Subject: XYZ gantry for our assembly stations

We assemble small electrical appliances in our own plants and run and repair the stations ourselves. For screwdriving, dispensing and part placing we need an XYZ gantry built from linear modules, without table, tool or controller. We will take about 200 a year.

Strokes are 500 mm front to back, 250 mm left to right and 250 mm vertically, at 1,000, 1,000 and 500 mm/s. The payload is 5 kg, tool included. Tools are up to 100 mm wide, with their centre of mass up to 50 mm in front of the mounting face and level with its middle. They fix with four M5 screws on 64 mm across by 46 mm high, and two 4 mm pins at mid-height, 64 mm apart. The tool must return to a taught point within 0.02 mm.

The guarded bay is 800 mm wide, 1,100 mm deep and 650 mm high. Everything except the tool must stay inside it throughout the travel. Two fitters lift the gantry in, so keep it under 40 kg. It bolts to a flat steel table, which we drill to your drawing.

Our cabinet has three 220 V motor drives, for 700 W of rated motor power in all. Its leads end in M12 plugs. Protective bonding must follow IEC 60204-1.

The hall is dry, but screws and chips get dropped on the machines. The tool must not sink when power fails, and a runaway at full speed must end on something soft. Our fitters want to grease with the covers on, and to change any cable that flexes without taking an axis apart.

We understand that you have milling, turning, sheet metal, welding and assembly in house, and the usual suppliers for castings, extrusions, mouldings, gears, grinding, coatings and standard motion parts.

# The design

**Three drives for a bridge on two legs**

The brief fixes 5 kg, three strokes and three motors. I allow 13 kg for a bridge, 5 kg for whatever carries the vertical axis and 0.5 kg for its slide. The front-to-back axis X then moves 23.5 kg with the tool, and the left-to-right axis Y moves 10.5 kg. At 1 m/s that is 11.8 J and 5.3 J. With screws and rotors turning I count on about 15 J and 8 J.

The smallest layout is one base with a cantilevered arm. The tool column would hang up to 441 mm from a base whose rails are 53 mm apart. A 0.01 mm change at the rails becomes 0.01 × 441 / 53 = 0.08 mm at the tool, four times the allowed repeat error. So I use two bases, 559 mm between centres, with a beam across them.

Driving both bases would need a fourth drive, and a second 400 W motor would bring the total to 1,100 W. Only the left base is driven. The price is a twisting load: 1,100 N peak thrust × 0.28 m to the middle of the bridge is 308 N·m. With the column at the far right the lever is 0.35 m, but screw and rotor absorb a fifth of the thrust, which gives 308 N·m again. Two carriages, each with two rails and blocks 57 mm apart, share it at about 1.35 kN a block. Catalogue blocks for 12 mm rails carry about 3.7 kN. A keel under each wide carriage fits between the blocks, so that its flanks back up the M3 screws.

For the vertical axis Z, the whole module could slide past the beam with the tool on its end. Its motor top, at 548 mm, would then rise by 250 mm to 798 mm, above the 650 mm bay. I fix the module to the Y carriage and let its own carriage carry the tool. The Z motor stays at one height, so two drag chains are enough. The price is that the module's foot sweeps 7 mm above the table, so taller fixtures must stay out of its path.

**A metre a second from a screw**

At 3,000 rpm a 20 mm lead gives 1,000 mm/s and a 10 mm lead gives 500 mm/s. A 10 mm lead on X would need 6,000 rpm. With a 13 mm root and 656 mm between bearings, the 16 mm screw whirls at 15.4/(2π·0.656²) × (0.013/4) × √(E/ρ), or about 5,700 rpm. So X and Y get 16 × 20 screws and Z gets 12 × 10.

Thrust is 2π × torque × 0.9 / lead:

- X: 400 W and 1.27 N·m give about 360 N. Reaching full speed in 100 mm takes 15 J / 0.1 m = 150 N.
- Y: 200 W and 0.64 N·m give 180 N, against 80 N.
- Z: 100 W and 0.32 N·m give 180 N, against 54 N of weight.

Two angular-contact bearings at the motor end fix each screw, and a plain ball bearing floats at the other. On X the retainer holds 1,100 N on four M3 screws, or 275 N each. A disc coupling joins each motor.

The Z load would turn its screw back with 5.5 × 9.81 × 0.010 / 2π = 0.09 N·m, so that motor has a 0.32 N·m brake.

**One section for three modules**

Both bases and the beam share one channel, 102 mm wide. It uses almost 2 m per gantry, or about 395 m a year, which justifies an extrusion die. Bodies, covers and carriages are 6063-T6 extrusions, sawn and then milled at seats, ends and holes. The milled faces carry 0.3 mm of stock. In each body the right-hand shoulder sets the rail and the left one is cut back 0.5 mm. The second rail of a wide module can then line up on the carriage.

The Z module is 66 mm wide with 52 mm between its walls. Two 27 mm blocks side by side would need 54 mm, so it has one 24 mm rail with one long block.

The cover lies between two carriage ears that come up through side slots. On the bases, dropped screws land on it, but on the beam, which is turned on its side, one slot 12.5 mm wide faces up. The upper tray therefore reaches 22 mm forward over that slot, 1 mm above the carriage, whose grease nipple is sunk 3 mm to pass under it. A fully sealed module would need a moving band, so the bases' slots stay open and need brushes.

Supports, housings, motor mounts, bridge plates, uprights and gussets are milled from 6061-T6. At 200 sets a year they don't repay casting patterns, and most need accurate holes anyway. Trays are bent 5052 sheet, small brackets are bent DC01, and bearing retainers and spacers are turned C45.

The beam lies on its side with its back against two 20 mm uprights. Its motor sits inside the channel. The 60 mm motor reaches to 5 mm above the channel's underside, but the rail seats are at 9 mm, so the floor is pocketed to 4 mm there.

**Cables that can be changed**

The X chain bends at 38 mm radius and carries 4.8 mm cables, 7.9 diameters. The Y chain bends at 28 mm with 3.5 mm cables, 8.0 diameters. They must be bought as continuous-flex cable rated for 7.5 diameters. The Y chain's encoder pairs are only 0.05 mm², which is the price of a low chain.

Each flexing cable passes one chain only and has a connector at both ends. Eight M12 sockets sit on a panel bolted to the X motor mount. Anodised joints don't conduct, so earth leads bond the panel, trays, both bases, beam and Z module. The idle base carries no wiring; its lead comes from the driven base, across the table behind the travel. The faces where beam, uprights, gussets, bridge plates and carriages meet must be masked when these are anodised, so that the brackets are bonded to the beam.

**Building it square**

Each driven module is built from its open end: rails, bearing housing, carriage, screw, tail support, then motor. The coupling's last clamp is tightened through a hole from the cover's side. Both brackets go on the carriages before the beam, because the beam covers some of their screws. The driven side is dowelled and squares the bridge. The idle plate and idle base are tightened last, while the bridge is run along. The finished Z module follows, then the upper tray, chains and cables. The lower tray is already on its base.

Nut nipples are on the carriage ears. The Y nipple is reached through a hole in the chain bracket and one in the tray below, whose lid is taken off with the column run aside. The rails are reached through the side slots.

**Against the brief**

- Strokes: met. Between buffers the axes have 510, 256 and 257 mm.
- Speeds: met at 3,000 rpm.
- Payload: met in normal stops. A Y stop at 540 N / 16 kg = 34 m/s² puts 5 × 34 × 0.10 = 17 N·m on the Z block, where I allow 19. The tool's weight adds 5 × 9.8 × 0.10 = 5 N·m about another axis, so the block's maker must confirm both together. The commissioning sheet must limit Z to 28 m/s² in its drive, since 5 × (28 + 9.8) × 0.10 makes 19 N·m too. The two hard stops must not coincide.
- Tool width: met. With 544 mm between the bases, a 100 mm tool hanging between them would have 2 mm to the idle base within the rated stroke, and in a runaway to the right would touch it before the buffers work. The idle base therefore stands 3 + 12 = 15 mm further out, with its bridge plate and upright 15 mm wider to keep their hold on the beam. That leaves 17 mm within the rated stroke and 2 mm with the buffers fully pressed.
- Return within 0.02 mm: to be tested, above all far from the driven side. The ball nuts must be ordered without play, which grade C7 alone doesn't ensure.
- Bay: met. About 721 mm wide from the lower tray to the idle base, 947 mm deep between the foremost tool face and the X motor, and 548 mm high. The wider chains must fit into the 79 mm left in width, which is to be checked once the cables are chosen.
- Table: met. Each base takes ten M6 screws from below, 8 to 10 mm deep, with its cover on. They stand in rows 150 mm apart and 74 mm across; the drilling drawing has still to be issued.
- Mass: 33 kg as an estimate, to be weighed.
- Tool pattern, three drives, 220 V, 700 W and M12: met. The Z carriage has M5 threads at 64 × 46 mm and 4 mm pin holes 64 mm apart, and the motors make 400 + 200 + 100 = 700 W.
- Bonding: missed so far. The earth cores in the chains are only 0.5 and 0.25 mm², below the standard's usual 0.75 mm² for power cables, so both chains need power cables with 0.75 mm² cores, and the wider lanes and bends that go with them. Continuity must also be measured at the idle base, through its lead, and at the brackets, across their bare faces. The motor cover and end plate enclose the Y motor's 220 V leads and need an earth lead of their own.
- Dropped parts: missed on the bases. They are covered from straight above except for a 1 mm gap along each wall, which lets fine chips in, and a bouncing screw can still enter their side slots. Brush strips along these slots must keep them out; how they are held clear of the carriage, the switches and the lower tray has to be worked out. On the beam, small screws and chips would fall into an open upper slot and into vents on top of the motor cover, so the tray covers the slot and the motor cover has vents in its lower half only. A screw that bounces can still enter the 11.5 mm gap between the tray and the beam's cover. Motor heat, brush drag and the chips that still get in past the carriages are to be measured.
- Power failure: holding is met, 0.09 N·m against 0.32. How far the tool drops while the brake closes is to be tested.
- Runaway: X has four 4.5 J buffers for 15 J, and Y has two for 8 J, so both are met by calculation once the drives are cut. With a drive still pushing at its peak it is missed: that adds 1,100 N × 12 mm = 13 J on X and 540 N × 12 mm = 6.5 J on Y, more than the buffers can take. Hydraulic shock absorbers of 10 J each over the same 12 mm must replace them, since X needs (15 + 13) / 4 = 7 J and Y (8 + 6.5) / 2 = 7.25 J, both on estimated masses. The carriage screws leave no room for their bodies where the buffers sit, so another place has to be found. The small Z bumpers are to be tested, but with a longer stroke: on the present 3 mm a stop from 0.5 m/s takes at least 0.5² / (2 × 0.003) = 42 m/s², which puts 5 × (42 + 9.8) × 0.10 = 26 N·m on the Z block, above my 19. On the present buffers a full Y crash can reach 2 × 1,100 N / 16 kg = 138 m/s², or 69 N·m on the Z block. It acts about the rail, where the block's static rating is still to be confirmed, so the block must be checked after such a crash. The shock absorbers would still put at least 5 × 1² / (2 × 0.012) × 0.10 = 21 N·m on it, so I need that rating before release.
- Powered stop at the end of travel: by drive alone X needs 15 J / 1,100 N = 14 mm of its 17 mm, and Y about 15 mm of its 15. The buffers begin 5 and 3 mm beyond the stroke, so both axes run into them.
- Greasing with covers on: met for the nuts. Reaching the rails through the slots is to be tried, above all the beam's upper rail, which the tray leaves open only from the front and through the hole under the lid.
- Cable change: no axis comes apart. The work is to be tried on the first machine.

**To do next**

The model that follows still lacks five things that it needs before its release: power cables with 0.75 mm² cores in wider chains, brush strips along the bases' slots, shock absorbers in place of the X and Y buffers, Z bumpers with a longer stroke, and an earth lead to the motor cover and end plate.

design.py (build123d, millimetres) builds the pieces and their assembly, and ends with product, the parts list, where each made piece names the folder of its shop programs. Its other words: bodies: what moves as one, the first standing still; joins: how the copies of a body hold; joints: a tree, each at 0 in the pose drawn; stops: copies that meet at the end of a range; loops: pins that close a linkage; couples: gears, screws, belts and cables; cables: drawn only; order: each copy with the way it comes from, and how far; show: about six seconds of the product at work; stands: false if it is held, hung or bolted down; mounted: what a wall, door or bench holds; yearly: how many are made in a year; spec: the ratings, loads, sizes and flows of such a product; drives: what moves each axis; tools: tool points with their payload; unit: two parts of one bought reducer or screw; tolerances: datums, sizes and fits that matter, by piece. Part 1 of 3:

FILE: design.py
"""XYZ gantry of four covered ball-screw modules.

Axis X runs along the two base modules (y of the frame), Y along the beam (x) and Z upright.
A module's pieces are drawn with x across it, y along it toward the motor and z up from its base.
"""
import math
from functools import cache
from typing import NamedTuple

from build123d import *


UP, DOWN, AHEAD, BACK, RIGHT, LEFT = (0, 0, 1), (0, 0, -1), (0, 1, 0), (0, -1, 0), (1, 0, 0), (-1, 0, 0)
STANDS, HANGS = (Align.CENTER, Align.CENTER, Align.MIN), (Align.CENTER, Align.CENTER, Align.MAX)

# ---------------------------------------------------------------- standard sizes
PITCH = {2.5: 0.45, 3: 0.5, 4: 0.7, 5: 0.8, 6: 1, 8: 1, 12: 1}  # M8 and M12 are fine threads
CLEARANCE = {2.5: 2.9, 3: 3.4, 4: 4.5, 5: 5.5, 6: 6.6}
COUNTERBORE = {2.5: 5, 3: 6, 4: 8, 5: 9, 6: 11}
CAP_HEAD = {2.5: (4.5, 2), 3: (5.5, 2.5), 4: (7, 3), 5: (8.5, 4), 6: (10, 5)}  # ISO 4762: head, key
BUTTON_HEAD = {3: (5.7, 1.65, 2), 4: (7.6, 2.2, 2.5)}  # ISO 7380: head, height, key
PAN_HEAD = {3: (5.6, 2.4), 4: (8, 3.1)}  # ISO 7045: head, height
SUNK_HEAD = 9  # ISO 10642 M4
LOCK_WASHER, LUG = (4.3, 8, 0.8), (15, 4, 0.8)  # DIN 6798 A: bore, outside, thick; M4 ring lug: reach, barrel, thick
NIPPLE = (3, 5)  # DIN 3405 funnel nipple: head, thread
NUT = {3: (5.5, 2.4), 4: (7, 3.2), 8: (13, 4), 12: (18, 6)}  # ISO 4032 and 4035: across flats, height
SLOT_NUT = (5.5, 1.8)  # DIN 562 M3
CLIP = {8: (16, 1), 6: (12, 0.7)}  # DIN 6799 by groove: outside, thickness
DOWEL, DOWEL_LENGTH, DOWEL_TIGHT, DOWEL_FREE = 4, 10, 3.98, 4.03  # ISO 2338
LEAD_IN = 0.5
SEAT_STOCK = 0.3  # the extrusions carry this on the faces that are milled
RAIL_ROOM = 0.5  # the right shoulder sets the rail; the left one is cut back, so that a second rail lines up on the carriage
COVER_ROOM = 0.5  # each sawn end of a cover stops so far short of its cap or mount
SLOT_MOUTH, SLOT_LIP, SLOT_ROOM = 3.4, 1.5, 5.9  # side slot for DIN 562 M3
BEARING_SHOULDER, RETAINER, RETAINER_NOSE, RETAINER_GAP, SPACER = 3, 5, 1.8, 0.8, 6
BUMPER_STUD = 5


# ---------------------------------------------------------------- the two module sizes
class Wide:
    """The 102 mm module: both base modules and the beam."""
    prefix = ""
    half, wall_top, wall_inside, foot_chamfer = 51, 44, 40.5, 4
    slot_z, slot_depth, side_lines = 28, 4, (11, 18, 22)
    seat, seat_edge, rib, trough = 9, 35, (18, 20.5, 10.5), 5.5  # rib: from, to, top
    cover_half, cover_low, cover_edge, crown, cover_wall, cover_line = 39.5, 56.5, 60, 65.5, 1.8, 28.5
    cover_rib, cover_ribs = 3.5, (25.2, 32.2)
    pad, pad_half, cover_screw_x, cover_screw_seat = 62, 15, 10.5, 64
    cover_screw_tail, cover_screw_housing = 14, -10
    cap, cap_screws = 7, [(43.5, 26.5), (23.5, 6)]
    tail, housing, mount, tail_half, housing_half = 18, 28, 54, 39, 36.5
    ledge = (14, 54.5)  # the housing carries the cover on a ledge, under which the carriage runs: long, underside
    tail_shoulder, housing_shoulder, relief, hold_x, hold_seat = 38, 50, (44, 2), 31, 17
    tail_hold, housing_hold, housing_dowel = 8, 10, 19
    mount_screws, mount_dowel, mount_grip, mount_low = [(30, 24), (30, 46)], (30, 35), 32, 4.5
    mount_relief = (0.5, 12)  # the mount seats on the housing alone, clear of the body's end: deep, top
    carriage, carriage_half, ear_inside, ear_top, deck, wing, belly_half = 110, 50, 40.5, 68, 53, 45, 39
    ear_holes, ear_spare = (44.5, 46), -8
    flag_y, flag_screws, flag_length, flag_sheet = 28, (8, 62), 30, 1.5
    keel_half, keel, grease, nipple = 13, 16.5, (-25, 49), 5  # the blocks bear on the keel's flanks
    nipple_sink = (11, 3)  # across, deep: on the beam the nipple passes under the tray
    rails, rail, rail_pitch, rail_screw = (-26.5, 26.5), (12, 8), 25, 3  # MGN12
    blocks, block, block_holes = (-25, 32), (27, 45.4, 13), 20  # MGN12H
    axis, screw, lead, screw_bore = 35, 16, 20, 20
    nut, nut_flange, nut_circle = (28, 47), (48, 40, 10), 38  # DIN 69051 flange: across, flats, thick
    nut_screw, nut_turns, nut_spare = 5, (0, 45, 135, 180), (225, 315)  # the two lowest holes lie beside the keel and stay empty
    fixed, floating, clip, shaft_end = (12, 28, 8), (10, 26, 8), 8, 10  # 7001 and 6000
    room, retainer_circle, retainer_turn, mount_bore = 44, 36, 45, 36
    coupling, clamp, clamp_x, clamp_seat = (30, 30, 10), 3, 10.5, 4  # across, long, hub
    bumper, bumper_stud, bumper_pocket = (14, 20, 12), 4, 18  # across, long, stroke
    tail_bumper, housing_bumper = (32, 31), (22, 42)  # on the carriage's two ends
    frame, pilot, motor_circle, motor_screw, motor_turns = 60, (50, 3), 70, 5, (45, 135, 225, 315)  # 60 mm servo face
    shaft, motor_flange, motor_foot = (14, 30), 8, 0


class Slim:
    """The 66 mm upright module."""
    prefix = "Z "
    half, wall_top, wall_inside, foot_chamfer = 33, 44, 26, 1.5
    slot_z, slot_depth, side_lines = 34, 4.5, (22,)
    seat, rib = 7, (12, 14.5, 8.5)
    cover_half, cover_low, cover_edge, crown, cover_wall, cover_line = 27, 53, 59.5, 61, 1.5, 12
    cover_rib, cover_ribs = 5, (23.5,)
    pad, pad_half, cover_screw_x, cover_screw_seat = 58, 11, 7.5, 59.5  # the heads stay under the tool face
    cover_screw_tail, cover_screw_housing = 10.5, 14.5
    cap, cap_screws = 5, [(19, 45), (9, 16)]
    tail, housing, mount = 21, 61, 10
    tail_half = housing_half = 25.96
    tail_shoulder = housing_shoulder = 52
    relief, side_screws, side_seat, tail_hold, housing_hold = (31, 2), (14, 34), 28, 10, 7.5
    mount_screws, mount_dowel, mount_grip = [(20, 15), (21, 48)], (21, 26), 5
    carriage, carriage_half, ear_inside, ear_top, deck, wing, belly_half = 66, 36, 28, 63, 52, 45, 25
    ear_holes = (32, 23)
    flag_screws, flag_length, flag_sheet = (15.5, 49), 60, 1
    grease, nipple, nipple_sink = (-4, 48.5), 4, (0, 0)
    rails, rail, rail_pitch, rail_screw = (0,), (24, 8.5), 40, 4  # MGW12
    blocks, block, block_holes = (3,), (40, 60.4, 14), 28  # MGW12H
    axis, screw, lead, screw_bore = 38, 12, 10, 15
    nut, nut_flange, nut_circle = (22, 25), (37, 24, 8), 29
    nut_screw, nut_turns, nut_spare = 4, (30, 150, 210, 330), ()
    fixed, floating, clip, shaft_end = (8, 22, 7), (8, 22, 7), 6, 6  # 708 and 608
    room, retainer_circle, retainer_turn, mount_bore = 37, 30, 0, 24
    coupling, clamp, clamp_x, clamp_seat = (20, 26, 9), 2.5, 6.8, 3
    bumper, bumper_stud, tail_bumper, housing_bumper = (8, 5, 3), 3, (21.5, 25), (21.5, 25)  # on the two supports
    frame, pilot, motor_circle, motor_screw, motor_turns = 40, (30, 2.5), 46, 4, (135, 315)  # 40 mm servo face
    shaft, motor_flange, motor_foot = (8, 25), 6, 6


# ---------------------------------------------------------------- the gantry
SPAN, BEAM_END, BRIDGE_Y, BEAM_Y, BEAM_Z, COLUMN_X, COLUMN_Z = 559, 544, 433, 396, 139, 268, 7  # the idle base clears a 100 wide tool with the buffers fully pressed
PLATE, PLATE_REACH, UPRIGHT = 18, 108, 20
PLATE_TOP, BEAM_TOP = Wide.ear_top + PLATE, BEAM_Z + Wide.half
UPRIGHT_HIGH = BEAM_TOP - PLATE_TOP
UPRIGHT_SCREWS, UPRIGHT_DOWELS, BRACKET_GRIP = (-8, 30, 80), (-38, 62), 10
GUSSET, GUSSET_X, GUSSET_TOP, GUSSET_TOE = 15, -25.5, 35, 20
GUSSET_DEEP = BRIDGE_Y + Wide.carriage / 2 - BEAM_Y - UPRIGHT
GUSSET_FRONT, GUSSET_FOOT = (25, 93), (24, 56)
BASE_ROWS, BASE_SCREW_X, BASE_THREAD_X, BASE_DOWELS, BASE_DOWEL = range(56, 657, 150), 12.5, 37, (106, 606), 5
BEAM_HOLE_X, BEAM_SEAT, BEAM_SLOT = 41.5, 5, (27, 37)
BEAM_HOLES = {1: (448, 498), -1: (52, 102)}  # along the beam, for the left (1) and the right (-1) upright
BEAM_DOWEL, MOTOR_POCKET = (BEAM_HOLE_X, sum(BEAM_HOLES[1]) / 2), (446, 594, 68, 4, 6.5)  # the motor slides out of the beam's end
ADAPTER, ADAPTER_ENDS, ADAPTER_RADIUS = 12, (-96, 123), 4.5
ADAPTER_SCREWS, ADAPTER_SCREW_X, ADAPTER_GRIP = (-82, -30, 30, 90), 20, 6
COLUMN_Y = BEAM_Y - Wide.ear_top - ADAPTER
CAP_RADIUS, CAP_EDGE = 2, 0.6
END_PLATE, GROMMET, GROMMET_LIP = 8, (-19, 35, 26), 1.5  # x, z, hole
END_PLATE_SCREWS = [(45.5, 35.5), (45.5, 10)]
HOOD_HALF, HOOD_SHEET, HOOD_RADIUS, HOOD_SCREW_X, HOOD_SCREW_Y = 49, 1.5, 2.5, 20.5, 6
VENTS, VENT_FIRST, VENT_PITCH, VENT_WIDTH, VENT_FROM, VENT_LOW = 6, 23, 7.4, 3, 20, 56
END_SHIELD, PLUG, OUTLET, PLUG_OFFSET = 6, (9.5, 12, 22), (9.5, 10, 16), {"power": -4.5, "encoder": 5}
TRAY_WIDE, TRAY_HIGH, TRAY_SHEET, DRIVER_HOLE = 60, 41, 1.5, 6
TRAY_ROOF, GREASE_LID = 22, (12, 14)  # the Y tray reaches so far forward over the beam's upper slot; lid: from its stud to the hole, wide
TRAY_WINDOWS, TRAY_WINDOW = ((92, 165), (305, 412)), 10  # the Y switches slide in these: from and to along the beam, wide
LINK, LINK_HIGH, LINK_WALL, LINK_BAR, LINK_PIN, LINK_END, LINK_SCREW = 31, 23, 5.5, 2.5, 8, 26, 18
LINK_RING = (12, 17, 0.5)  # moulded round each eye: inside, outside, deep
LINK_SEPARATOR = 1.5  # keeps each cable in its own lane
CABLE, SWITCH_LEAD, EARTH_LEAD = 6, 3, 3  # those that lie still; each chain has its own size of cable
TONGUE, TIE = (6, 2), (2.5, 1)  # each cable is tied to a tongue of its own width on each end link: long and thick; wide and thick
BUNDLE_AT, BUNDLE_RADIUS = (-68, 385, 179), 8.6
BRACKET_SHEET, SWITCH_SHEET, FLAG_SETTING = 3, 2, 1.6
SWITCH, SWITCH_SEAT, SWITCH_GAP = (8, 23, 8), 4.5, 1.2
OVERRUN, HOME = 0.5, 40  # the limits are set so far beyond the rated stroke, home so far before the near one
SWITCH_TAIL, SWITCH_SCREW, SWITCH_PEG = 19, 12, (0, 3, 1.3)  # from the sensing spot; peg: place, across, high
LEAD_CLIP, SADDLE = (6, 1.5, 1), (3, 1.5)  # from the screw to the lead, foot, wall; foot, wall
LEAD_CLIPS = {"X": (200, 320, 440, 560), "Y": (185, 280), "Z": (288, 388)}  # along the module
Z_SADDLE_X, Z_SADDLES = 7, (362, 392)  # on the column's back
Z_SWITCHES, Z_SWITCH_WIDE, Z_SWITCH_Z, Z_SWITCH_REACH = (317, 327.2, 337.4), 9.6, 19, 22
Z_SWITCH_SCREWS, Z_SWITCH_NOSE = (-11.7, -17.8), -6.2
JUNCTION, JUNCTION_SCREW, JUNCTION_FOOT = (30, 14, 16), 21, 3
PANEL_SHEET, PANEL_RADIUS, PANEL_BACK, PANEL_HIGH, PANEL_STEP = 4, 4, 76, 76, 56
PANEL_FOOT, PANEL_WALL, PANEL_SCREWS = (-33, 41), (-2, 126), [(24, 16), (24, 36)]  # from, to
SOCKET_FIRST, SOCKET_PITCH, SOCKET_NOSE, SOCKET_TAIL, SOCKET_FLAT, SOCKET_NUT = (14, 26), 32, 13, 14, 5.3, (15, 3)  # M12 x 1
SOCKETS = {name: (SOCKET_FIRST[0] + k // 2 * SOCKET_PITCH, SOCKET_FIRST[1] + k % 2 * SOCKET_PITCH) for k, name in enumerate(
    ["Y power", "Z power", "Y encoder", "Z encoder", "X switches", "Y switches", "X power", "X encoder"])}
EARTH, PANEL_BONDS = (62, 42), [(-10, 6), (14, 6)]  # the cabinet's stud on the panel's wall, and two on its foot
TRAY_BOND, BEAM_BOND, COLUMN_BOND, BASE_BOND = (-22, -50), (482, 36), (0, 405), (690, 14.5)


class Module(NamedTuple):
    """One linear module. Lengths count from the outer face of its end cap."""
    name: str
    size: type
    place: Location
    cover_end: float
    body_end: float
    rail_length: float
    stroke: float  # rated; the bumpers stand a few millimetres beyond it
    at: float  # the carriage's middle
    base: str
    slide: str
    motor_length: float = 0  # none on the idle side
    encoder: float = 0  # its cap's length
    encoder_across: float = 0

    @property
    def letter(self):
        return self.name[0]

    @property
    def housing_at(self):
        return self.cover_end - self.size.housing

    @property
    def travel(self):
        """The carriage's middle where the two pairs of bumpers first touch."""
        s = self.size
        _, long, stroke = s.bumper
        return s.cap + s.tail + long + s.carriage / 2, self.housing_at - (stroke if s is Wide else long) - s.carriage / 2

    @property
    def rail_at(self):
        return (self.size.cap + self.size.tail + self.housing_at - self.rail_length) / 2


X = Module("X", Wide, Location(), 705, 705, 645, 500, BRIDGE_Y, "frame", "bridge", 108, 24, 60)
IDLE = X._replace(name="X idle", place=Location((SPAN, 0, 0)), motor_length=0)
Y = Module("Y", Wide, Plane((BEAM_END, BEAM_Y, BEAM_Z), UP, BACK).location, 451, 584, 395, 250, BEAM_END - COLUMN_X, "bridge", "column", 71, 20, 44)
Z = Module("Z", Slim, Plane((COLUMN_X, COLUMN_Y, COLUMN_Z), RIGHT, BACK).location, 420, 420, 330, 250, 299, "column", "tool slide", 111, 36, 40)


class Chain(NamedTuple):
    """A drag chain in its tray. Its origin is the fixed pin, with y toward the bend."""
    letter: str
    place: Location
    wide: float
    cables: tuple  # side by side
    cable: float  # their diameter: the radius is 7.5 times this or more
    lane: float  # from cable to cable
    radius: float
    rise: float  # of the moving pin over the fixed one
    camber: float  # radius of the arch of the upper run
    links: int
    end: float  # the moving pin
    way: int  # how the axis moves it
    base: str
    slide: str
    tray: tuple  # middle across, from, to
    tray_screws: tuple

    @property
    def lanes(self):
        return {name: self.lane * ((len(self.cables) - 1) / 2 - k) for k, name in enumerate(self.cables)}


X_CHAIN = Chain("X", Location((-Wide.half - TRAY_WIDE / 2, 630, TRAY_SHEET + LINK_HIGH / 2), (0, 0, 180)),
                48, ("Y power", "Z power", "Y encoder", "Z encoder", "Y switches"), 4.8, 7.2,  # one slim size that suits the bend
                38, 76, 3000, 24, 275, -1, "frame", "bridge", (0, -82, 630), range(-32, 581, 153))
Y_CHAIN = Chain("Y", Location((385, 391, BEAM_TOP + TRAY_SHEET + LINK_HIGH / 2), (0, 0, -90)),
                36, ("Z switches", "Z encoder", "Z power", "Z brake"), 3.5, 6,
                28, 52, 1500, 11, -75, 1, "bridge", "column", (9, -430, 155), (-415, -285, -75, 125))
X_SHELF = TRAY_SHEET + X_CHAIN.rise  # the moving ends lie at these heights
Y_SHELF = BEAM_TOP + TRAY_SHEET + Y_CHAIN.rise
X_BRACKET_AT = Location((0, BEAM_Y + UPRIGHT, X_SHELF))
X_BRACKET_SHELF, X_BRACKET_BACK, X_BRACKET_SCREWS = (-105, -54, -52), (-80, -36, 59), [(-43, 24), (-43, 43)]  # from, to, reach
Y_BRACKET_AT = Location((COLUMN_X, COLUMN_Y + ADAPTER, Y_SHELF))
Y_BRACKET_REACH, Y_BRACKET_HIGH, Y_BRACKET_SCREW, Y_BRACKET_NOTCH, NOZZLE_HOLE = 82, 19.5, (20, 12.5), (0, 39), 10
Y_FLAG_X, Y_FLAG_SCREW, Y_FLAG_LEG, Y_FLAG_TOE = -15, 19, 32, 43  # on the Y chain bracket
PANEL_AT = Pos(0, X.cover_end, Wide.crown)
Y_FLOOR = BEAM_TOP + TRAY_SHEET  # plugs and saddles lie in the Y tray
Y_PLUG_AT = {"power": Pos(0, 362, Y_FLOOR), "encoder": Pos(48, 373, Y_FLOOR)}
Z_PLUG_AT = {"encoder": Pos(160, 392, Y_FLOOR), "power": Pos(225, 399, Y_FLOOR)}  # the cables of the Y chain begin here
Y_SADDLE_AT = {"Cable saddle": Location((10, Y_CHAIN.place.position.Y + 2 * X_CHAIN.lane, Y_FLOOR), (0, 0, -90)),
               "Z cable saddle": Location((290, Y_CHAIN.place.position.Y - 2.5 * Y_CHAIN.lane, Y_FLOOR), (0, 0, 90))}
JUNCTION_AT = {"X": Plane((Wide.housing_half, X.cover_end + 26, 54), AHEAD, RIGHT).location, "Y": Pos(106, 380, Y_FLOOR), "Z": Y_BRACKET_AT * Pos(-18, 30, 0)}
LID_AT = Pos(COLUMN_X - Wide.grease[0] + GREASE_LID[0], BEAM_Y - Wide.grease[1], Y_FLOOR)  # its hole lies over the Y nipple as drawn


# ---------------------------------------------------------------- hole patterns
class Holes(NamedTuple):
    """Like holes: their mouths, the way into the metal, and the depth of the full diameter."""
    name: str
    at: list
    way: tuple
    d: float
    depth: float
    kind: str = "drill"  # or tap, ream
    blind: bool = False
    counterbore: tuple = (0, 0)
    countersink: float = 0

    @property
    def drill_d(self):
        return {"drill": self.d, "tap": self.d - PITCH.get(self.d, 0), "ream": round(self.d) - 0.2}[self.kind]

    @property
    def drill_depth(self):
        return self.depth + self.blind * (2 * PITCH[self.d] if self.kind == "tap" else 1)

    def seats(self, below=None):
        """A place in each hole with z out of it: where the screw's head bears, or so far below the mouth."""
        below = self.counterbore[1] if below is None else below
        return [Plane(Vector(p) + Vector(self.way) * below, AHEAD if self.way[0] else RIGHT, -Vector(self.way)).location for p in self.at]


def tapped(name, at, way, d, depth, blind=True):
    return Holes(name, at, way, d, depth, "tap", blind)


def cleared(name, at, way, d, depth, grip=None):
    """Clearance holes, counterbored to leave the grip under the head."""
    return Holes(name, at, way, CLEARANCE[d], depth, counterbore=(COUNTERBORE[d], depth - grip) if grip and grip < depth else (0, 0))


def dowelled(name, at, way, d, through=None):
    """Reamed, with a lead-in where the pin enters. A pressed pin stops on the end of its hole."""
    return Holes(name, at, way, d, through or DOWEL_LENGTH / 2 + 0.5 * (d != DOWEL_TIGHT), "ream", not through, countersink=round(d) + 2 * LEAD_IN)


def both(points):
    """The points and their mirror images across x = 0."""
    return [(side * x, *rest) for side in (-1, 1) for x, *rest in points[::side]]


def ring(s, circle, turns, y):
    """Points on a circle about the screw."""
    return [(circle / 2 * math.cos(math.radians(a)), y, s.axis + circle / 2 * math.sin(math.radians(a))) for a in turns]


def point(place, *p):
    return tuple((place * Pos(*p)).position)


def drill(patterns):
    """Cuts hole patterns into the part that is being built."""
    for h in patterns.values():
        with Locations(*h.seats(0)):
            Cylinder(h.d / 2, h.depth, align=HANGS, mode=Mode.SUBTRACT)
            if h.blind:
                Cylinder(h.drill_d / 2, h.drill_depth, align=HANGS, mode=Mode.SUBTRACT)
            if h.counterbore[0]:
                Cylinder(h.counterbore[0] / 2, h.counterbore[1], align=HANGS, mode=Mode.SUBTRACT)
            if h.countersink:
                Cone(h.d / 2, h.countersink / 2, (h.countersink - h.d) / 2, align=HANGS, mode=Mode.SUBTRACT)


def bore(s, y, way, steps):
    """Cuts a stepped bore on the screw's axis. Each step is (diameter, depth from the face) and has a lead-in."""
    top = 0
    for d, depth in steps:
        with Locations(Plane((0, y + way[1] * top, s.axis), RIGHT, way)):
            Cylinder(d / 2, depth - top, align=STANDS, mode=Mode.SUBTRACT)
            Cone(d / 2 + LEAD_IN, d / 2, LEAD_IN, align=STANDS, mode=Mode.SUBTRACT)
        top = depth


def table(*patterns):
    return {h.name: h for h in patterns}


def rail_holes(m):
    s, count = m.size, round(m.rail_length / m.size.rail_pitch)
    at = [(0, (m.rail_length + (2 * k + 1 - count) * s.rail_pitch) / 2, s.rail[1]) for k in range(count)]
    return table(cleared("rail", at, DOWN, s.rail_screw, s.rail[1], s.rail[1] - 4.5))


def switch_places(m):
    """Sensing spots of far limit, home and near limit along a wide module. The flag covers a limit to the end of the bumpers' stroke"""
    middle = sum(m.travel) / 2 + (Wide.flag_y if m is X else -Y_FLAG_X)
    far, near = (middle + way * (m.stroke / 2 + OVERRUN + Wide.flag_length / 2) for way in (-1, 1))
    return [far, near - HOME, near]


def on_slot(m, y, out=0):
    """On the slot in a wide module's right wall, with z out of the wall and y along it."""
    return m.place * Plane((Wide.half + out, y, Wide.slot_z), DOWN, RIGHT).location


def body_holes(m):
    s = m.size
    holds = [s.cap + s.tail_hold, m.housing_at + s.housing_hold]
    along = [m.rail_at + p[1] for p in rail_holes(m)["rail"].at]
    rows = [tapped("rail", [(x, y, s.seat) for x in s.rails for y in along[::1 if x <= 0 else -1]], DOWN, s.rail_screw, s.seat, False)]
    if s is Slim:
        middle = BEAM_Z - COLUMN_Z
        return table(*rows,
                     tapped("adapter", both([(ADAPTER_SCREW_X, middle + y, s.seat) for y in ADAPTER_SCREWS]), DOWN, 5, s.seat, False),
                     dowelled("adapter dowel", both([(ADAPTER_SCREW_X, middle, 0)]), UP, DOWEL_FREE, s.seat),
                     tapped("clip", [(-ADAPTER_SCREW_X, y, 0) for y in LEAD_CLIPS["Z"]], UP, 3, s.seat, False),
                     tapped("saddle", [(Z_SADDLE_X, y, 0) for y in Z_SADDLES], UP, 3, s.seat, False),
                     tapped("earth", [(*COLUMN_BOND, 0)], UP, 4, s.seat, False),
                     *[cleared(name, [(-way[0] * s.half, y, z) for y in holds for z in s.side_screws], way, 3, s.half - s.wall_inside, s.side_seat - s.wall_inside)
                       for name, way in (("left side", RIGHT), ("right side", LEFT))])
    rows += [tapped("hold-down", both([(s.hold_x, y, s.seat) for y in holds]), DOWN, 5, s.seat, False),
             dowelled("support dowel", both([(s.hold_x, m.housing_at + s.housing_dowel, s.seat)]), DOWN, DOWEL_TIGHT),
             tapped("tail cap", both([(x, s.cap, z) for x, z in s.cap_screws]), AHEAD, 4, 10.5),
             tapped("far cap", both([(x, m.body_end, z) for x, z in (END_PLATE_SCREWS if m is Y else s.cap_screws)]), BACK, 4, 10.5)]
    if m.letter == "X":
        return table(*rows,
                     cleared("frame", both([(BASE_SCREW_X, y, s.trough) for y in BASE_ROWS]), DOWN, 5, s.trough),
                     tapped("base", both([(BASE_THREAD_X, y, 0) for y in BASE_ROWS]), UP, 6, s.seat, False),
                     dowelled("base dowel", [(0, y, 0) for y in BASE_DOWELS], UP, BASE_DOWEL, s.trough),
                     *[tapped(name, [(-way[0] * s.half, *BASE_BOND)], way, 4, s.half - s.wall_inside, False)
                       for name, way in (("left earth", RIGHT), ("right earth", LEFT))])
    return table(*rows,
                 cleared("upright", both([(BEAM_HOLE_X, y, BEAM_SEAT) for y in (*BEAM_HOLES[-1], *BEAM_HOLES[1])]), DOWN, 5, BEAM_SEAT),
                 cleared("spare", both([(BEAM_HOLE_X, y, BEAM_SEAT) for y in BEAM_SLOT]), DOWN, 5, BEAM_SEAT),
                 dowelled("upright dowel", both([(*BEAM_DOWEL, 0)]), UP, DOWEL_FREE),
                 tapped("earth", [(s.half, *BEAM_BOND)], LEFT, 4, s.half - s.wall_inside, False))


def cover_holes(m):
    s = m.size
    at = both([(s.cover_screw_x, y, s.crown) for y in (s.cap + s.cover_screw_tail, m.housing_at + s.cover_screw_housing)])
    return table(Holes("cover", at, DOWN, CLEARANCE[4], s.crown - s.pad, counterbore=(PAN_HEAD[4][0] + 0.5, s.crown - s.cover_screw_seat)))


def carriage_holes(s):
    belly, step = s.seat + s.block[2], s.block_holes / 2
    blocks = [(x + dx, y + dy, s.deck) for x in s.rails for dx in (-step, step) for y in s.blocks for dy in (-step, step)]
    ear_x, ear_y = s.ear_holes
    rows = [cleared("block", blocks, DOWN, 3, s.deck - belly, 27),
            tapped("ear", both([(ear_x, y, s.ear_top) for y in (-ear_y, ear_y)]) + ([(-ear_x, s.ear_spare, s.ear_top)] if s is Wide else []), DOWN, 5, 10),
            dowelled("ear dowel", both([(ear_x, 0, s.ear_top)]), DOWN, DOWEL_TIGHT if s is Wide else DOWEL),
            tapped("ball nut", ring(s, s.nut_circle, s.nut_turns, nut_seat(s)), AHEAD, s.nut_screw, 7.3),
            Holes("grease way", [(s.carriage_half, *s.grease)], LEFT, s.nipple - PITCH[s.nipple], s.carriage_half - 3, blind=True),
            tapped("nipple", [(s.carriage_half, *s.grease)], LEFT, s.nipple, s.nipple_sink[1] + NIPPLE[1] + 1.5)._replace(counterbore=s.nipple_sink)]
    if s is Slim:
        return table(*rows, tapped("left flag", [(-s.carriage_half, y, z) for y, z in both([s.flag_screws])], RIGHT, 3, 5))
    return table(*rows, bumper_holes(s, "tail", -s.carriage / 2, AHEAD), bumper_holes(s, "housing", s.carriage / 2 - squeezed(s), BACK),
                 *[tapped(name, [(side * s.carriage_half, side * s.flag_y + y, z) for y, z in both([s.flag_screws])], (-side, 0, 0), 3, 5)
                   for name, side in (("left flag", -1), ("right flag", 1))])


def bumper_holes(s, which, y, way):
    x, z = getattr(s, which + "_bumper")
    return tapped(which + " bumper", both([(x, y, z)]), way, s.bumper_stud, BUMPER_STUD + 1.2)


def squeezed(s):
    """A bumper's length at the end of its stroke."""
    return s.bumper[1] - s.bumper[2]


def nut_sink(s):
    """The flange lies so deep that its screw heads leave the bumpers their stroke."""
    return s.nut_flange[2] + s.nut_screw - squeezed(s)


def nut_seat(s):
    return nut_sink(s) - s.carriage / 2


def nut_recess(s):
    """Width of the recess that takes the ball nut's flange."""
    return s.nut_flange[0] + 1


def carriage_bore(s):
    return [(s.nut[0], s.nut[1] + 1), (s.screw_bore, s.carriage - nut_sink(s))]


def support_holes(s, which):
    """What the tail support and the bearing housing share: they sit in the body and carry the cover."""
    size = lambda name: getattr(s, name.format(which))
    on_ledge = size("cover_screw_{}") < 0
    cover = tapped("cover", both([(s.cover_screw_x, size("cover_screw_{}"), s.pad)]), DOWN, 4, s.pad - s.ledge[1] if on_ledge else 7.6, not on_ledge)
    if s is Slim:
        return [cover, bumper_holes(s, which, *((s.tail, BACK) if which == "tail" else (0, AHEAD))),
                *[tapped(name, [(-way[0] * size("{}_half"), size("{}_hold"), z) for z in s.side_screws], way, 3, 7)
                  for name, way in (("left side", RIGHT), ("right side", LEFT))]]
    top = size("{}_shoulder")
    return [cover, cleared("hold-down", both([(s.hold_x, size("{}_hold"), top)]), DOWN, 5, top - s.seat, s.hold_seat - s.seat)]


def tail_holes(s):
    cap = [tapped("cap", both([(x, 0, z) for x, z in s.cap_screws]), AHEAD, 4, 8.5)] if s is Slim else []
    return table(*support_holes(s, "tail"), *cap)


def tail_bore(s):
    return [(s.floating[1], s.floating[2] + 3), (s.screw_bore, s.tail)]


def retainer_at(s):
    """From the housing's inner face to the end of the bearing pair."""
    return BEARING_SHOULDER + 2 * s.fixed[2]


def retainer_turns(s):
    return range(s.retainer_turn, 360, 90)


def housing_bore(s):
    wall = retainer_at(s) + RETAINER_NOSE - RETAINER_GAP
    return [(s.room, s.housing - wall), (s.fixed[1], s.housing - BEARING_SHOULDER), (s.fixed[1] - 4, s.housing)]


def coupling_at(s):
    """From the housing's inner face to the coupling. Each shaft ends with its hub, clear of the discs."""
    _, long, hub = s.coupling
    return s.housing + s.mount - s.shaft[1] + hub - long


def clamp_access(s, start, top):
    return Holes("clamp access", [(s.clamp_x, coupling_at(s) + s.coupling[2] / 2 - start, top)], DOWN, 7, top - s.axis - 10)


def housing_holes(s):
    wall = s.housing - housing_bore(s)[0][1]
    return table(*support_holes(s, "housing"),
                 cleared("retainer", ring(s, s.retainer_circle, retainer_turns(s), 0), AHEAD, 3, wall, 14.5),
                 tapped("mount", both([(x, s.housing, z) for x, z in s.mount_screws]), BACK, 4, 9.2),
                 dowelled("mount dowel", both([(s.mount_dowel[0], s.housing, s.mount_dowel[1])]), BACK, DOWEL_TIGHT),
                 dowelled("support dowel", both([(s.hold_x, s.housing_dowel, s.seat)]), UP, DOWEL_FREE) if s is Wide else clamp_access(s, 0, s.pad))


def mount_holes(s):
    top = [tapped("hood", both([(HOOD_SCREW_X, HOOD_SCREW_Y, s.crown)]), DOWN, 3, 7.5), clamp_access(s, s.housing, s.crown),
           tapped("panel", both([(x, y, s.crown) for x, y in PANEL_SCREWS]), DOWN, 5, 9.5),
           tapped("junction", [point(Pos(0, -X.cover_end, 0) * JUNCTION_AT["X"], JUNCTION_SCREW, 0, 0)], LEFT, 3, 5)] if s is Wide else []
    return table(cleared("mount", both([(x, s.mount, z) for x, z in s.mount_screws]), BACK, 4, s.mount, s.mount_grip),
                 dowelled("mount dowel", both([(s.mount_dowel[0], 0, s.mount_dowel[1])]), AHEAD, DOWEL_FREE, s.mount if s is Slim else None),
                 tapped("motor", ring(s, s.motor_circle, s.motor_turns, s.mount), BACK, s.motor_screw, 10, s is Wide), *top)


def mount_bore(s):
    return [(s.pilot[0], s.pilot[1] + 0.5), (s.mount_bore, s.mount)]


def retainer_holes(s):
    return table(tapped("retainer", [(x, z - s.axis, RETAINER_NOSE + RETAINER) for x, _, z in ring(s, s.retainer_circle, retainer_turns(s), 0)], DOWN, 3, RETAINER, False))


def cap_holes(s):
    return table(Holes("cap", both([(x, 0, z) for x, z in s.cap_screws]), AHEAD, CLEARANCE[4], s.cap, countersink=SUNK_HEAD))


def end_plate_holes():
    return table(Holes("cap", both([(x, END_PLATE, z) for x, z in END_PLATE_SCREWS]), BACK, CLEARANCE[4], END_PLATE, countersink=SUNK_HEAD),
                 tapped("hood", both([(HOOD_SCREW_X, END_PLATE / 2, Wide.crown)]), DOWN, 3, 7.5))


def hood_holes():
    at = both([(HOOD_SCREW_X, y, Wide.crown + HOOD_SHEET) for y in (HOOD_SCREW_Y, Y.body_end - Y.cover_end + END_PLATE / 2)])
    return table(cleared("hood", at, DOWN, 3, HOOD_SHEET))


def plate_holes(side):
    ear_x, ear_y = Wide.ear_holes
    front = BEAM_Y - BRIDGE_Y
    below = [(side * x, front + UPRIGHT / 2, 0) for x in UPRIGHT_SCREWS] + [(side * GUSSET_X, front + UPRIGHT + y, 0) for y in GUSSET_FOOT]
    ears = both([(ear_x, y, PLATE) for y in (-ear_y, ear_y)])
    rows = [dowelled("upright dowel", [(side * x, front + UPRIGHT / 2, PLATE) for x in UPRIGHT_DOWELS], DOWN, DOWEL_TIGHT),
            cleared("bracket", below, UP, 6, PLATE, BRACKET_GRIP)]
    if side > 0:
        return table(*rows, cleared("ear", ears, DOWN, 5, PLATE, 8), dowelled("ear dowel", both([(ear_x, 0, 0)]), UP, DOWEL_FREE, PLATE))
    # The driven side squares the bridge. This plate floats on its carriage and is tightened last, so none of its screws lies under the beam.
    return table(*rows, cleared("ear", [(x, Wide.ear_spare if max(x, y) < 0 else y, z) for x, y, z in ears], DOWN, 5, PLATE, 8))


def upright_at(side):
    return Location((0 if side > 0 else SPAN, BEAM_Y, PLATE_TOP))


def upright_holes(side):
    own = upright_at(side).inverse()
    rows = [tapped("foot", [(side * x, UPRIGHT / 2, 0) for x in UPRIGHT_SCREWS], UP, 6, 12),
            dowelled("foot dowel", [(side * x, UPRIGHT / 2, 0) for x in UPRIGHT_DOWELS], UP, DOWEL_FREE),
            cleared("bracket", [(side * GUSSET_X, 0, z) for z in GUSSET_FRONT], AHEAD, 6, UPRIGHT, BRACKET_GRIP),
            tapped("beam", [point(own * Y.place, x, y, 0) for x, y in both([(BEAM_HOLE_X, y) for y in BEAM_HOLES[side]])], AHEAD, 5, 12.5)]
    if side > 0:
        rows += [dowelled("beam dowel", [point(own * Y.place, x, y, 0) for x, y in both([BEAM_DOWEL])], AHEAD, DOWEL_TIGHT),
                 tapped("chain bracket", [point(own * X_BRACKET_AT, x, 0, z) for x, z in X_BRACKET_SCREWS], BACK, 4, 7.5)]
    return table(*rows)


def gusset_holes():
    return table(tapped("front", [(0, 0, z) for z in GUSSET_FRONT], AHEAD, 6, 12),
                 tapped("foot", [(0, y, 0) for y in GUSSET_FOOT], UP, 6, 12))


def adapter_holes():
    ear_x, ear_y = Wide.ear_holes
    return table(cleared("ear", both([(ear_y, y, ADAPTER) for y in (-ear_x, ear_x)]), DOWN, 5, ADAPTER, 5),
                 dowelled("ear dowel", [(0, y, ADAPTER) for y in (-ear_x, ear_x)], DOWN, DOWEL_FREE, ADAPTER),
                 dowelled("column dowel", both([(ADAPTER_SCREW_X, 0, ADAPTER)]), DOWN, DOWEL_TIGHT, ADAPTER),
                 cleared("column", both([(ADAPTER_SCREW_X, y, 0) for y in ADAPTER_SCREWS]), UP, 5, ADAPTER, ADAPTER_GRIP),
                 tapped("chain bracket", both([(Y_BRACKET_SCREW[0], Y_SHELF + Y_BRACKET_SCREW[1] - BEAM_Z, ADAPTER)]), DOWN, 4, ADAPTER, False))


def end_link_holes(c, moving):
    """Both end links are screwed down through their floors. The moving one lies upside down."""
    way = 1 if moving else -1
    return table(cleared("end", both([(c.wide / 2 - 12, way * LINK_SCREW, way * (LINK_HIGH / 2 - LINK_BAR))]), (0, 0, way), 3, LINK_BAR))


def moving_end_at(c):
    return c.place * Location((0, c.end, c.rise), (180, 0, 0))


def tray_at(c):
    return c.place * Pos(c.tray[0], 0, -LINK_HIGH / 2 - TRAY_SHEET)


def tray_holes(c):
    studs = Holes("stud", [(x - c.tray[0], y, TRAY_SHEET) for x, y, _ in end_link_holes(c, False)["end"].at], DOWN, 3, TRAY_SHEET)
    if c is X_CHAIN:
        return table(studs, cleared("slot", [(TRAY_SHEET - TRAY_WIDE / 2, y, Wide.slot_z) for y in c.tray_screws], LEFT, 3, TRAY_SHEET),
                     Holes("driver", [(TRAY_WIDE / 2, y, Wide.slot_z) for y in c.tray_screws], LEFT, DRIVER_HOLE, TRAY_SHEET),
                     Holes("earth", [(*TRAY_BOND, TRAY_SHEET)], DOWN, 4, TRAY_SHEET))
    own = tray_at(c).inverse()
    feet = [at * Pos(JUNCTION_SCREW, 0, 0) for at in (*Y_PLUG_AT.values(), JUNCTION_AT["Y"], *Z_PLUG_AT.values())] + [*Y_SADDLE_AT.values(), LID_AT]
    return table(studs, cleared("slot", [(TRAY_WIDE / 2 - Wide.wall_top + Wide.slot_z, y, TRAY_SHEET) for y in c.tray_screws], DOWN, 3, TRAY_SHEET),
                 Holes("foot", [point(own * at, 0, 0, 0) for at in feet], DOWN, 3, TRAY_SHEET),
                 Holes("grease gun", [point(own * LID_AT, -GREASE_LID[0], 0, 0)], DOWN, NOZZLE_HOLE, TRAY_SHEET),
                 cleared("clip", [point(own * on_slot(Y, y), 0, 0, TRAY_SHEET) for y in LEAD_CLIPS["Y"]], DOWN, 3, TRAY_SHEET),
                 cleared("earth", [point(own * Y.place, Wide.half + TRAY_SHEET, *BEAM_BOND)], DOWN, 4, TRAY_SHEET))


def chain_bracket_holes(c):
    own = (X_BRACKET_AT if c is X_CHAIN else Y_BRACKET_AT).inverse()
    end = tapped("end link", [point(own * moving_end_at(c), x, y, LINK_HIGH / 2) for x, y, _ in end_link_holes(c, True)["end"].at], DOWN, 3, BRACKET_SHEET, False)
    back = cleared("back", [(x, BRACKET_SHEET, z) for x, z in (X_BRACKET_SCREWS if c is X_CHAIN else both([Y_BRACKET_SCREW]))], BACK, 4, BRACKET_SHEET)
    if c is X_CHAIN:
        return table(end, back)
    nipple = point(own * Y.place, 0, Y.at + Wide.grease[0], Wide.grease[1])
    return table(end, back, tapped("junction", [point(own * JUNCTION_AT["Z"], JUNCTION_SCREW, 0, 0)], DOWN, 3, BRACKET_SHEET, False),
                 cleared("flag", [(Y_FLAG_X + x, y, 0) for x, y, _ in y_flag_holes()["flag"].at], DOWN, 3, BRACKET_SHEET),
                 Holes("grease gun", [(*nipple[:2], 0)], DOWN, NOZZLE_HOLE, BRACKET_SHEET))


def switch_bracket_holes():
    return table(cleared("slot", [(-SWITCH_SHEET, 0, Slim.slot_z)], RIGHT, 3, SWITCH_SHEET),
                 cleared("switch", [(x, 0, Z_SWITCH_Z + SWITCH_SHEET) for x in Z_SWITCH_SCREWS], DOWN, 3, SWITCH_SHEET),
                 Holes("nose", [(Z_SWITCH_NOSE, 0, Z_SWITCH_Z)], UP, 3.8, SWITCH_SHEET))


def flag_holes(s):
    """The X flag is on its carriage's right ear, the Z flag on the left one."""
    side = 1 if s is Wide else -1
    return table(cleared("flag", [(side * s.flag_sheet, y, z) for y, z in both([s.flag_screws])], (-side, 0, 0), 3, s.flag_sheet))


def y_flag_holes():
    return table(tapped("flag", both([(Wide.flag_screws[0], Y_FLAG_SCREW, -BRACKET_SHEET)]), DOWN, 3, Wide.flag_sheet, False))


def panel_holes():
    return table(cleared("foot", both([(x, y, PANEL_SHEET) for x, y in PANEL_SCREWS]), DOWN, 5, PANEL_SHEET),
                 Holes("earth", [(EARTH[0], PANEL_BACK, EARTH[1])], BACK, 4, PANEL_SHEET),
                 Holes("bond", [(x, y, PANEL_SHEET) for x, y in PANEL_BONDS], DOWN, 4, PANEL_SHEET))


SOCKET_HOLES = Holes("socket", [(x, PANEL_BACK, z) for x, z in SOCKETS.values()], BACK, 12.3, PANEL_SHEET)


# ---------------------------------------------------------------- sections and outlines
def across(y):
    """The plane of a module's section at y; a negative amount extrudes toward the motor."""
    return Plane.XZ.offset(-y)


def symmetric(half):
    """The corners of an outline from those of its right half, which rise."""
    return [*half, *[(-x, z) for x, z in reversed(half)]]


def corners(sketch, *points):
    """The sketch's vertices at these points and at their mirror images."""
    return [v for v in sketch.vertices() if any(math.dist((abs(v.X), v.Y), p) < 0.01 for p in points)]


def body_section(s, stock=0):
    """The channel, with a nut slot and fine lines in each wall. With stock it is the section as extruded."""
    lip, back, seat = s.half - SLOT_LIP, s.half - s.slot_depth, s.seat + stock
    slot = [(s.half, -SLOT_MOUTH / 2), (lip, -SLOT_MOUTH / 2), (lip, -SLOT_ROOM / 2), (back, -SLOT_ROOM / 2)]
    outside = [(s.half - s.foot_chamfer, 0), (s.half, s.foot_chamfer),
               *[p for z in s.side_lines for p in ((s.half, z - 0.6), (s.half - 0.4, z), (s.half, z + 0.6))],
               *[(x, s.slot_z + z) for x, z in slot], *[(x, s.slot_z - z) for x, z in reversed(slot)],
               (s.half, s.wall_top)]
    inner, outer, top = s.rib
    if s is Wide:
        over_blocks = s.seat + s.block[2] + 1
        inside = [(s.wall_inside + 2, s.wall_top), (s.wall_inside, s.wall_top - 2), (s.wall_inside, over_blocks + 1), (s.wall_inside + 1, over_blocks),
                  (s.wall_inside + 1, s.seat - 0.5), (s.seat_edge, s.seat - 0.5), (s.seat_edge, seat),
                  (outer + stock, seat), (outer + stock, top), (inner, top), (inner, s.trough)]
    else:
        inside = [(s.wall_inside - stock, s.wall_top), (s.wall_inside - stock, seat), (outer + stock, seat), (outer + stock, top), (inner - stock, top), (inner - stock, seat)]
    with BuildSketch() as section:
        Polygon(*symmetric(outside + inside), align=None)
        fillet(corners(section, (s.half, s.wall_top)), CAP_RADIUS)
    return section.sketch


def crown_outline(s, low, inset=0):
    """All that lies under the cover's outer face (or inset from it), down to the height low."""
    half = s.cover_half - inset
    with BuildSketch() as outline:
        if s is Wide:
            with BuildLine():
                Polyline((-half, s.cover_edge - inset), (-half, low), (half, low), (half, s.cover_edge - inset))
                ThreePointArc((half, s.cover_edge - inset), (0, s.crown - inset), (-half, s.cover_edge - inset))
            make_face()
            fillet(corners(outline, (half, s.cover_edge - inset)), max(CAP_RADIUS - inset, 0.5))
        else:
            ridge = [] if inset else [(s.cover_line + 3, s.cover_edge), (s.cover_line, s.crown)]
            Polygon(*symmetric([(half, low), (half, s.cover_edge - inset), *ridge]), align=None)
            fillet(corners(outline, (half, s.cover_edge - inset)), 6 - inset)
            if ridge:
                fillet(corners(outline, ridge[0]), CAP_RADIUS)
    return outline.sketch


def cover_section(s):
    """Ribbed inside, so that a hand may lean on it."""
    with BuildSketch() as hollow:
        add(crown_outline(s, s.cover_low, s.cover_wall))
        with Locations(*both([(x, s.cover_low) for x in s.cover_ribs])):
            Rectangle(s.cover_rib, s.crown, mode=Mode.SUBTRACT)
    with BuildSketch() as section:
        add(crown_outline(s, s.cover_low))
        add(hollow.sketch, mode=Mode.SUBTRACT)
        if s is Wide:
            with Locations((0, s.pad + 1)):
                Rectangle(2 * s.pad_half + 2, 2)
            fall = (s.crown - s.cover_edge) * (s.cover_line / s.cover_half) ** 2
            with Locations(*both([(s.cover_line, s.crown - fall + 0.3)])):
                Circle(0.6, mode=Mode.SUBTRACT)
        fillet(section.vertices().group_by(Axis.Y)[0], 0.4)
    return section.sketch


def cap_outline(s):
    with BuildSketch() as outline:
        Polygon(*symmetric([(s.half - s.foot_chamfer, 0), (s.half, s.foot_chamfer), (s.half, s.wall_top)]), align=None)
        add(crown_outline(s, s.wall_top))
        fillet(corners(outline, (s.half, s.wall_top), (s.cover_half, s.wall_top)), CAP_RADIUS)
    return outline.sketch


def end_plate_outline():
    s, half = Wide, HOOD_HALF - HOOD_SHEET - 0.3
    neck = (half, s.wall_top - 1)
    with BuildSketch() as outline:
        Polygon(*symmetric([(s.half - s.foot_chamfer, 0), (s.half, s.foot_chamfer), (s.half, s.wall_top - 3), neck, (half, s.crown)]), align=None)
        fillet(corners(outline, (half, s.crown)), HOOD_RADIUS + 0.5)
        fillet(corners(outline, neck), CAP_RADIUS)
    return outline.sketch


def carriage_section(s, stock=0):
    belly = s.seat + s.block[2] - stock
    keel = [(s.keel_half + stock, s.keel), (s.keel_half + stock, belly)] if s is Wide else []
    with BuildSketch() as section:
        Polygon(*symmetric([*keel, (s.belly_half, belly), (s.belly_half, s.wing), (s.carriage_half, s.wing), (s.carriage_half, s.ear_top + stock),
                            (s.ear_inside, s.ear_top + stock), (s.ear_inside, s.deck)]), align=None)
        fillet(corners(section, (s.belly_half, s.wing), (s.carriage_half, s.wing), (s.ear_inside, s.deck)), 0.4)
    return section.sketch


def support_outline(s, which):
    """Wide at the foot and narrow between the cover's ribs. The slim ones close the side slots."""
    half, top = getattr(s, which + "_half"), getattr(s, which + "_shoulder")
    root = (s.pad_half + 6, top)
    with BuildSketch() as outline:
        Polygon(*symmetric([(half, s.seat), (half, top), root, (s.pad_half, s.pad)]), align=None)
        fillet(corners(outline, root), 6.5 if which == "tail" else 9)
    return outline.sketch


def mount_outline(s):
    if s is Slim:
        return cap_outline(s)
    with BuildSketch() as outline:
        Polygon(*symmetric([(s.frame / 2, s.mount_low), (s.housing_half, 16), (s.housing_half, s.crown - 4), (s.housing_half - 4, s.crown)]), align=None)
    return outline.sketch


def gusset_outline():
    with BuildSketch() as outline:
        Polygon((0, 0), (GUSSET_DEEP, 0), (GUSSET_DEEP, GUSSET_TOE), (GUSSET_TOP, UPRIGHT_HIGH), (0, UPRIGHT_HIGH), align=None)
    return outline.sketch


def bracket_outline(side, low, high):
    """Bridge plate and upright reach from the carriage's outer edge inward, the right ones further, to hold the beam."""
    reach = PLATE_REACH + (SPAN - BEAM_END) * (side < 0)
    with BuildSketch() as outline:
        with Locations((side * (reach - Wide.carriage_half) / 2, (low + high) / 2)):
            Rectangle(reach + Wide.carriage_half, high - low)
    return outline.sketch


def adapter_outline():
    low, high = ADAPTER_ENDS
    with BuildSketch() as outline:
        Rectangle(Wide.carriage, 2 * Wide.half)
        with Locations((0, (low + high) / 2)):
            Rectangle(2 * Slim.half, high - low)
        fillet(outline.vertices(), ADAPTER_RADIUS)
    return outline.sketch


class Fold(NamedTuple):
    """A bent sheet seen along its bends: the corners of its middle line, its thickness and inside radius."""
    plane: Plane
    line: list
    t: float
    r: float

    def section(self, offset):
        with BuildSketch() as section:
            with BuildLine():
                FilletPolyline(*self.line, radius=self.r + self.t / 2)
            trace(line_width=self.t)
        return self.plane.offset(offset) * section.sketch


def folded(fold, start, end):
    """Adds the bent sheet between two offsets of its plane to the part that is being built."""
    extrude(fold.section(start), amount=end - start, dir=fold.plane.z_dir)


TRAY_FOLD = Fold(Plane.XZ, both([((TRAY_WIDE - TRAY_SHEET) / 2, z) for z in (TRAY_SHEET / 2, TRAY_HIGH)]), TRAY_SHEET, TRAY_SHEET)
Y_TRAY_FOLD = TRAY_FOLD._replace(line=[(x + TRAY_ROOF * (x > 0), z) for x, z in TRAY_FOLD.line])
HOOD_FOLD = Fold(Plane.XZ, both([(HOOD_HALF - HOOD_SHEET / 2, z) for z in (Wide.crown + HOOD_SHEET / 2, Wide.wall_top + 0.5)]), HOOD_SHEET, HOOD_RADIUS)
X_BRACKET_FOLD = Fold(Plane.YZ, [(X_BRACKET_SHELF[2], -BRACKET_SHEET / 2), (BRACKET_SHEET / 2, -BRACKET_SHEET / 2), (BRACKET_SHEET / 2, X_BRACKET_BACK[2])], BRACKET_SHEET, BRACKET_SHEET)
Y_BRACKET_FOLD = Fold(Plane.YZ, [(BRACKET_SHEET / 2, Y_BRACKET_HIGH), (BRACKET_SHEET / 2, -BRACKET_SHEET / 2), (Y_BRACKET_REACH, -BRACKET_SHEET / 2)], BRACKET_SHEET, BRACKET_SHEET)
SWITCH_FOLD = Fold(Plane.XZ, [(-Z_SWITCH_REACH, Z_SWITCH_Z + SWITCH_SHEET / 2), (-SWITCH_SHEET / 2, Z_SWITCH_Z + SWITCH_SHEET / 2), (-SWITCH_SHEET / 2, Slim.slot_z + 5)], SWITCH_SHEET, SWITCH_SHEET)

Z_FLAG_FOLD = Fold(Plane.XZ, [(-0.5, 57), (-0.5, 43.5), (-4.5, 37), (-4.5, 22.5), (-0.5, 22.5)], Slim.flag_sheet, Slim.flag_sheet)  # steps out over the brackets' screws; its lip faces the switches
FLAG_OUT = Wide.half + SWITCH[2] + SWITCH_GAP + Wide.flag_sheet / 2  # from a wide module's middle to that of its flag
FLAG_FOLD = Fold(Plane.XZ, [(Wide.flag_sheet / 2, Wide.ear_top - 1), (Wide.flag_sheet / 2, Wide.deck), (FLAG_OUT - Wide.carriage_half, Wide.deck),
                            (FLAG_OUT - Wide.carriage_half, Wide.slot_z - 7)], Wide.flag_sheet, Wide.flag_sheet)
Y_FLAG_TOP, Y_FLAG_LOW = -BRACKET_SHEET - Wide.flag_sheet / 2, BEAM_Z + FLAG_OUT - Y_SHELF
Y_FLAG_FOLD = Fold(Plane.YZ, [(Y_FLAG_SCREW - 6, Y_FLAG_TOP), (Y_FLAG_LEG, Y_FLAG_TOP), (Y_FLAG_LEG, Y_FLAG_LOW), (Y_FLAG_TOE, Y_FLAG_LOW)], Wide.flag_sheet, Wide.flag_sheet)
PANEL_FOLD = Fold(Plane.YZ, [(0, PANEL_SHEET / 2), (PANEL_BACK - PANEL_SHEET / 2, PANEL_SHEET / 2), (PANEL_BACK - PANEL_SHEET / 2, PANEL_HIGH)], PANEL_SHEET, PANEL_RADIUS)


# ---------------------------------------------------------------- pieces of a module
def module_body(m):
    s = m.size
    with BuildPart() as part:
        extrude(across(s.cap) * body_section(s), amount=m.body_end - s.cap, dir=AHEAD)
        with Locations((-s.rib[0] if s is Slim else RAIL_ROOM - s.rib[1], s.cap, s.seat)):
            Box(RAIL_ROOM, m.body_end, s.wall_top, align=(Align.MAX, Align.MIN, Align.MIN), mode=Mode.SUBTRACT)
        if m is Y:
            start, end, wide, floor, radius = MOTOR_POCKET
            with BuildSketch(Plane.XY.offset(floor)):
                with Locations((0, (start + end) / 2)):
                    RectangleRounded(wide, end - start, radius)
            extrude(amount=s.wall_top, mode=Mode.SUBTRACT)
            with BuildSketch(Plane.XY.offset(BEAM_SEAT)):  # the heads of the beam's screws go down through the walls
                with Locations(*[p[:2] for p in body_holes(m)["upright"].at]):
                    Circle(COUNTERBORE[5] / 2)
                with Locations(*both([(BEAM_HOLE_X, sum(BEAM_SLOT) / 2)])):
                    SlotCenterToCenter(BEAM_SLOT[1] - BEAM_SLOT[0], COUNTERBORE[5], rotation=90)
            extrude(amount=s.wall_top, mode=Mode.SUBTRACT)
        drill(body_holes(m))
    return part.part


def module_cover(m):
    with BuildPart() as part:
        extrude(across(m.size.cap + COVER_ROOM) * cover_section(m.size), amount=m.cover_end - m.size.cap - 2 * COVER_ROOM, dir=AHEAD)
        drill(cover_holes(m))
    return part.part


def carriage(s):
    with BuildPart() as part:
        extrude(across(-s.carriage / 2) * carriage_section(s), amount=s.carriage, dir=AHEAD)
        with Locations((0, -s.carriage / 2, 0)):
            Box(nut_recess(s), 2 * nut_sink(s), s.ear_top, align=STANDS, mode=Mode.SUBTRACT)
        bore(s, nut_seat(s), AHEAD, carriage_bore(s))
        if s is Wide:
            with Locations(*carriage_holes(s)["housing bumper"].seats()):
                Cylinder(s.bumper_pocket / 2, squeezed(s), align=STANDS, mode=Mode.SUBTRACT)
        drill(carriage_holes(s))
    return part.part


def tail_support(s):
    with BuildPart() as part:
        extrude(across(0) * support_outline(s, "tail"), amount=s.tail, dir=AHEAD)
        chamfer(part.faces().sort_by(Axis.Y)[-1].edges(), LEAD_IN)
        with Locations((0, s.tail / 2, s.seat)):
            Box(s.relief[0], s.tail, s.relief[1], align=STANDS, mode=Mode.SUBTRACT)
        bore(s, s.tail, BACK, tail_bore(s))
        drill(tail_holes(s))
    return part.part


def bearing_housing(s):
    with BuildPart() as part:
        extrude(across(0) * support_outline(s, "housing"), amount=s.housing, dir=AHEAD)
        if s is Wide:
            long, under = s.ledge
            extrude(across(0) * support_outline(s, "housing"), amount=long, dir=BACK)
            Box(2 * s.half, long, under, align=(Align.CENTER, Align.MAX, Align.MIN), mode=Mode.SUBTRACT)
        else:
            chamfer(part.faces().sort_by(Axis.Y)[0].edges(), LEAD_IN)
        with Locations((0, s.housing / 2, s.seat)):
            Box(s.relief[0], s.housing, s.relief[1], align=STANDS, mode=Mode.SUBTRACT)
        bore(s, s.housing, BACK, housing_bore(s))
        drill(housing_holes(s))
    return part.part


def motor_mount(s):
    with BuildPart() as part:
        extrude(across(0) * mount_outline(s), amount=s.mount, dir=AHEAD)
        if s is Wide:
            Box(2 * s.half, *s.mount_relief, align=(Align.CENTER, Align.MIN, Align.MIN), mode=Mode.SUBTRACT)
        bore(s, s.mount, BACK, mount_bore(s))
        drill(mount_holes(s))
    return part.part


def end_cap(s):
    with BuildPart() as part:
        extrude(across(0) * cap_outline(s), amount=s.cap, dir=AHEAD)
        chamfer(part.faces().sort_by(Axis.Y)[0].edges(), CAP_EDGE)
        drill(cap_holes(s))
    return part.part


def retainer_profile(s):
    """(radius, z) round the ring. Its nose enters the bearing seat and presses the outer rings."""
    inside, nose, rim, end, edge = s.fixed[1] / 2 - 2, s.fixed[1] / 2 - 0.1, s.room / 2 - 0.5, RETAINER_NOSE + RETAINER, 0.3
    return [(inside, 0), (nose - edge, 0), (nose, edge), (nose, RETAINER_NOSE), (rim - edge, RETAINER_NOSE), (rim, RETAINER_NOSE + edge), (rim, end), (inside, end)]


def spacer_profile(s):
    inside, rim, edge = s.fixed[0] / 2 + 0.05, s.fixed[0] / 2 + 2, 0.3
    return [(inside, 0), (rim - edge, 0), (rim, edge), (rim, SPACER), (inside, SPACER)]


def turned(profile, holes=None):
    with BuildPart() as part:
        with BuildSketch(Plane.XZ):
            Polygon(*profile, align=None)
        revolve(axis=Axis.Z)
        drill(holes or {})
    return part.part


@cache
def make_x_body():
    return module_body(X)


def make_y_body():
    return module_body(Y)


def make_z_body():
    return module_body(Z)


@cache
def make_x_cover():
    return module_cover(X)


def make_y_cover():
    return module_cover(Y)


def make_z_cover():
    return module_cover(Z)


@cache
def make_carriage():
    return carriage(Wide)


def make_z_carriage():
    return carriage(Slim)


@cache
def make_tail_support():
    return tail_support(Wide)


def make_z_tail_support():
    return tail_support(Slim)


@cache
def make_bearing_housing():
    return bearing_housing(Wide)


def make_z_bearing_housing():
    return bearing_housing(Slim)


@cache
def make_motor_mount():
    return motor_mount(Wide)


def make_z_motor_mount():
    return motor_mount(Slim)


@cache
def make_end_cap():
    return end_cap(Wide)


def make_z_end_cap():
    return end_cap(Slim)


def make_retainer():
    return turned(retainer_profile(Wide), retainer_holes(Wide))


def make_z_retainer():
    return turned(retainer_profile(Slim), retainer_holes(Slim))


def make_spacer():
    return turned(spacer_profile(Wide))


def make_z_spacer():
    return turned(spacer_profile(Slim))


def make_flag():
    with BuildPart() as part:
        folded(FLAG_FOLD, -Wide.flag_length / 2, Wide.flag_length / 2)
        fillet([edge for end in (0, -1) for edge in part.edges().filter_by(Axis.X).group_by(Axis.Z)[end]], 2)
        drill(flag_holes(Wide))
    return part.part


def make_y_flag():
    with BuildPart() as part:
        folded(Y_FLAG_FOLD, -Wide.flag_length / 2, Wide.flag_length / 2)
        fillet([edge for end in (0, -1) for edge in part.edges().filter_by(Axis.Z).group_by(Axis.Y)[end]], 2)
        drill(y_flag_holes())
    return part.part


def make_z_flag():
    with BuildPart() as part:
        folded(Z_FLAG_FOLD, -Slim.flag_length / 2, Slim.flag_length / 2)
        with BuildSketch(Plane.YZ):  # slots set the gap to the switches
            with Locations(*both([Slim.flag_screws])):
                SlotCenterToCenter(FLAG_SETTING, CLEARANCE[3], rotation=90)
        extrude(amount=-Slim.flag_sheet, mode=Mode.SUBTRACT)
    return part.part


def make_switch_bracket():
    with BuildPart() as part:
        folded(SWITCH_FOLD, -Z_SWITCH_WIDE / 2, Z_SWITCH_WIDE / 2)
        fillet(part.edges().filter_by(Axis.Z).group_by(Axis.X)[0] + part.edges().filter_by(Axis.X).group_by(Axis.Z)[-1], 1.5)
        drill(switch_bracket_holes())
    return part.part
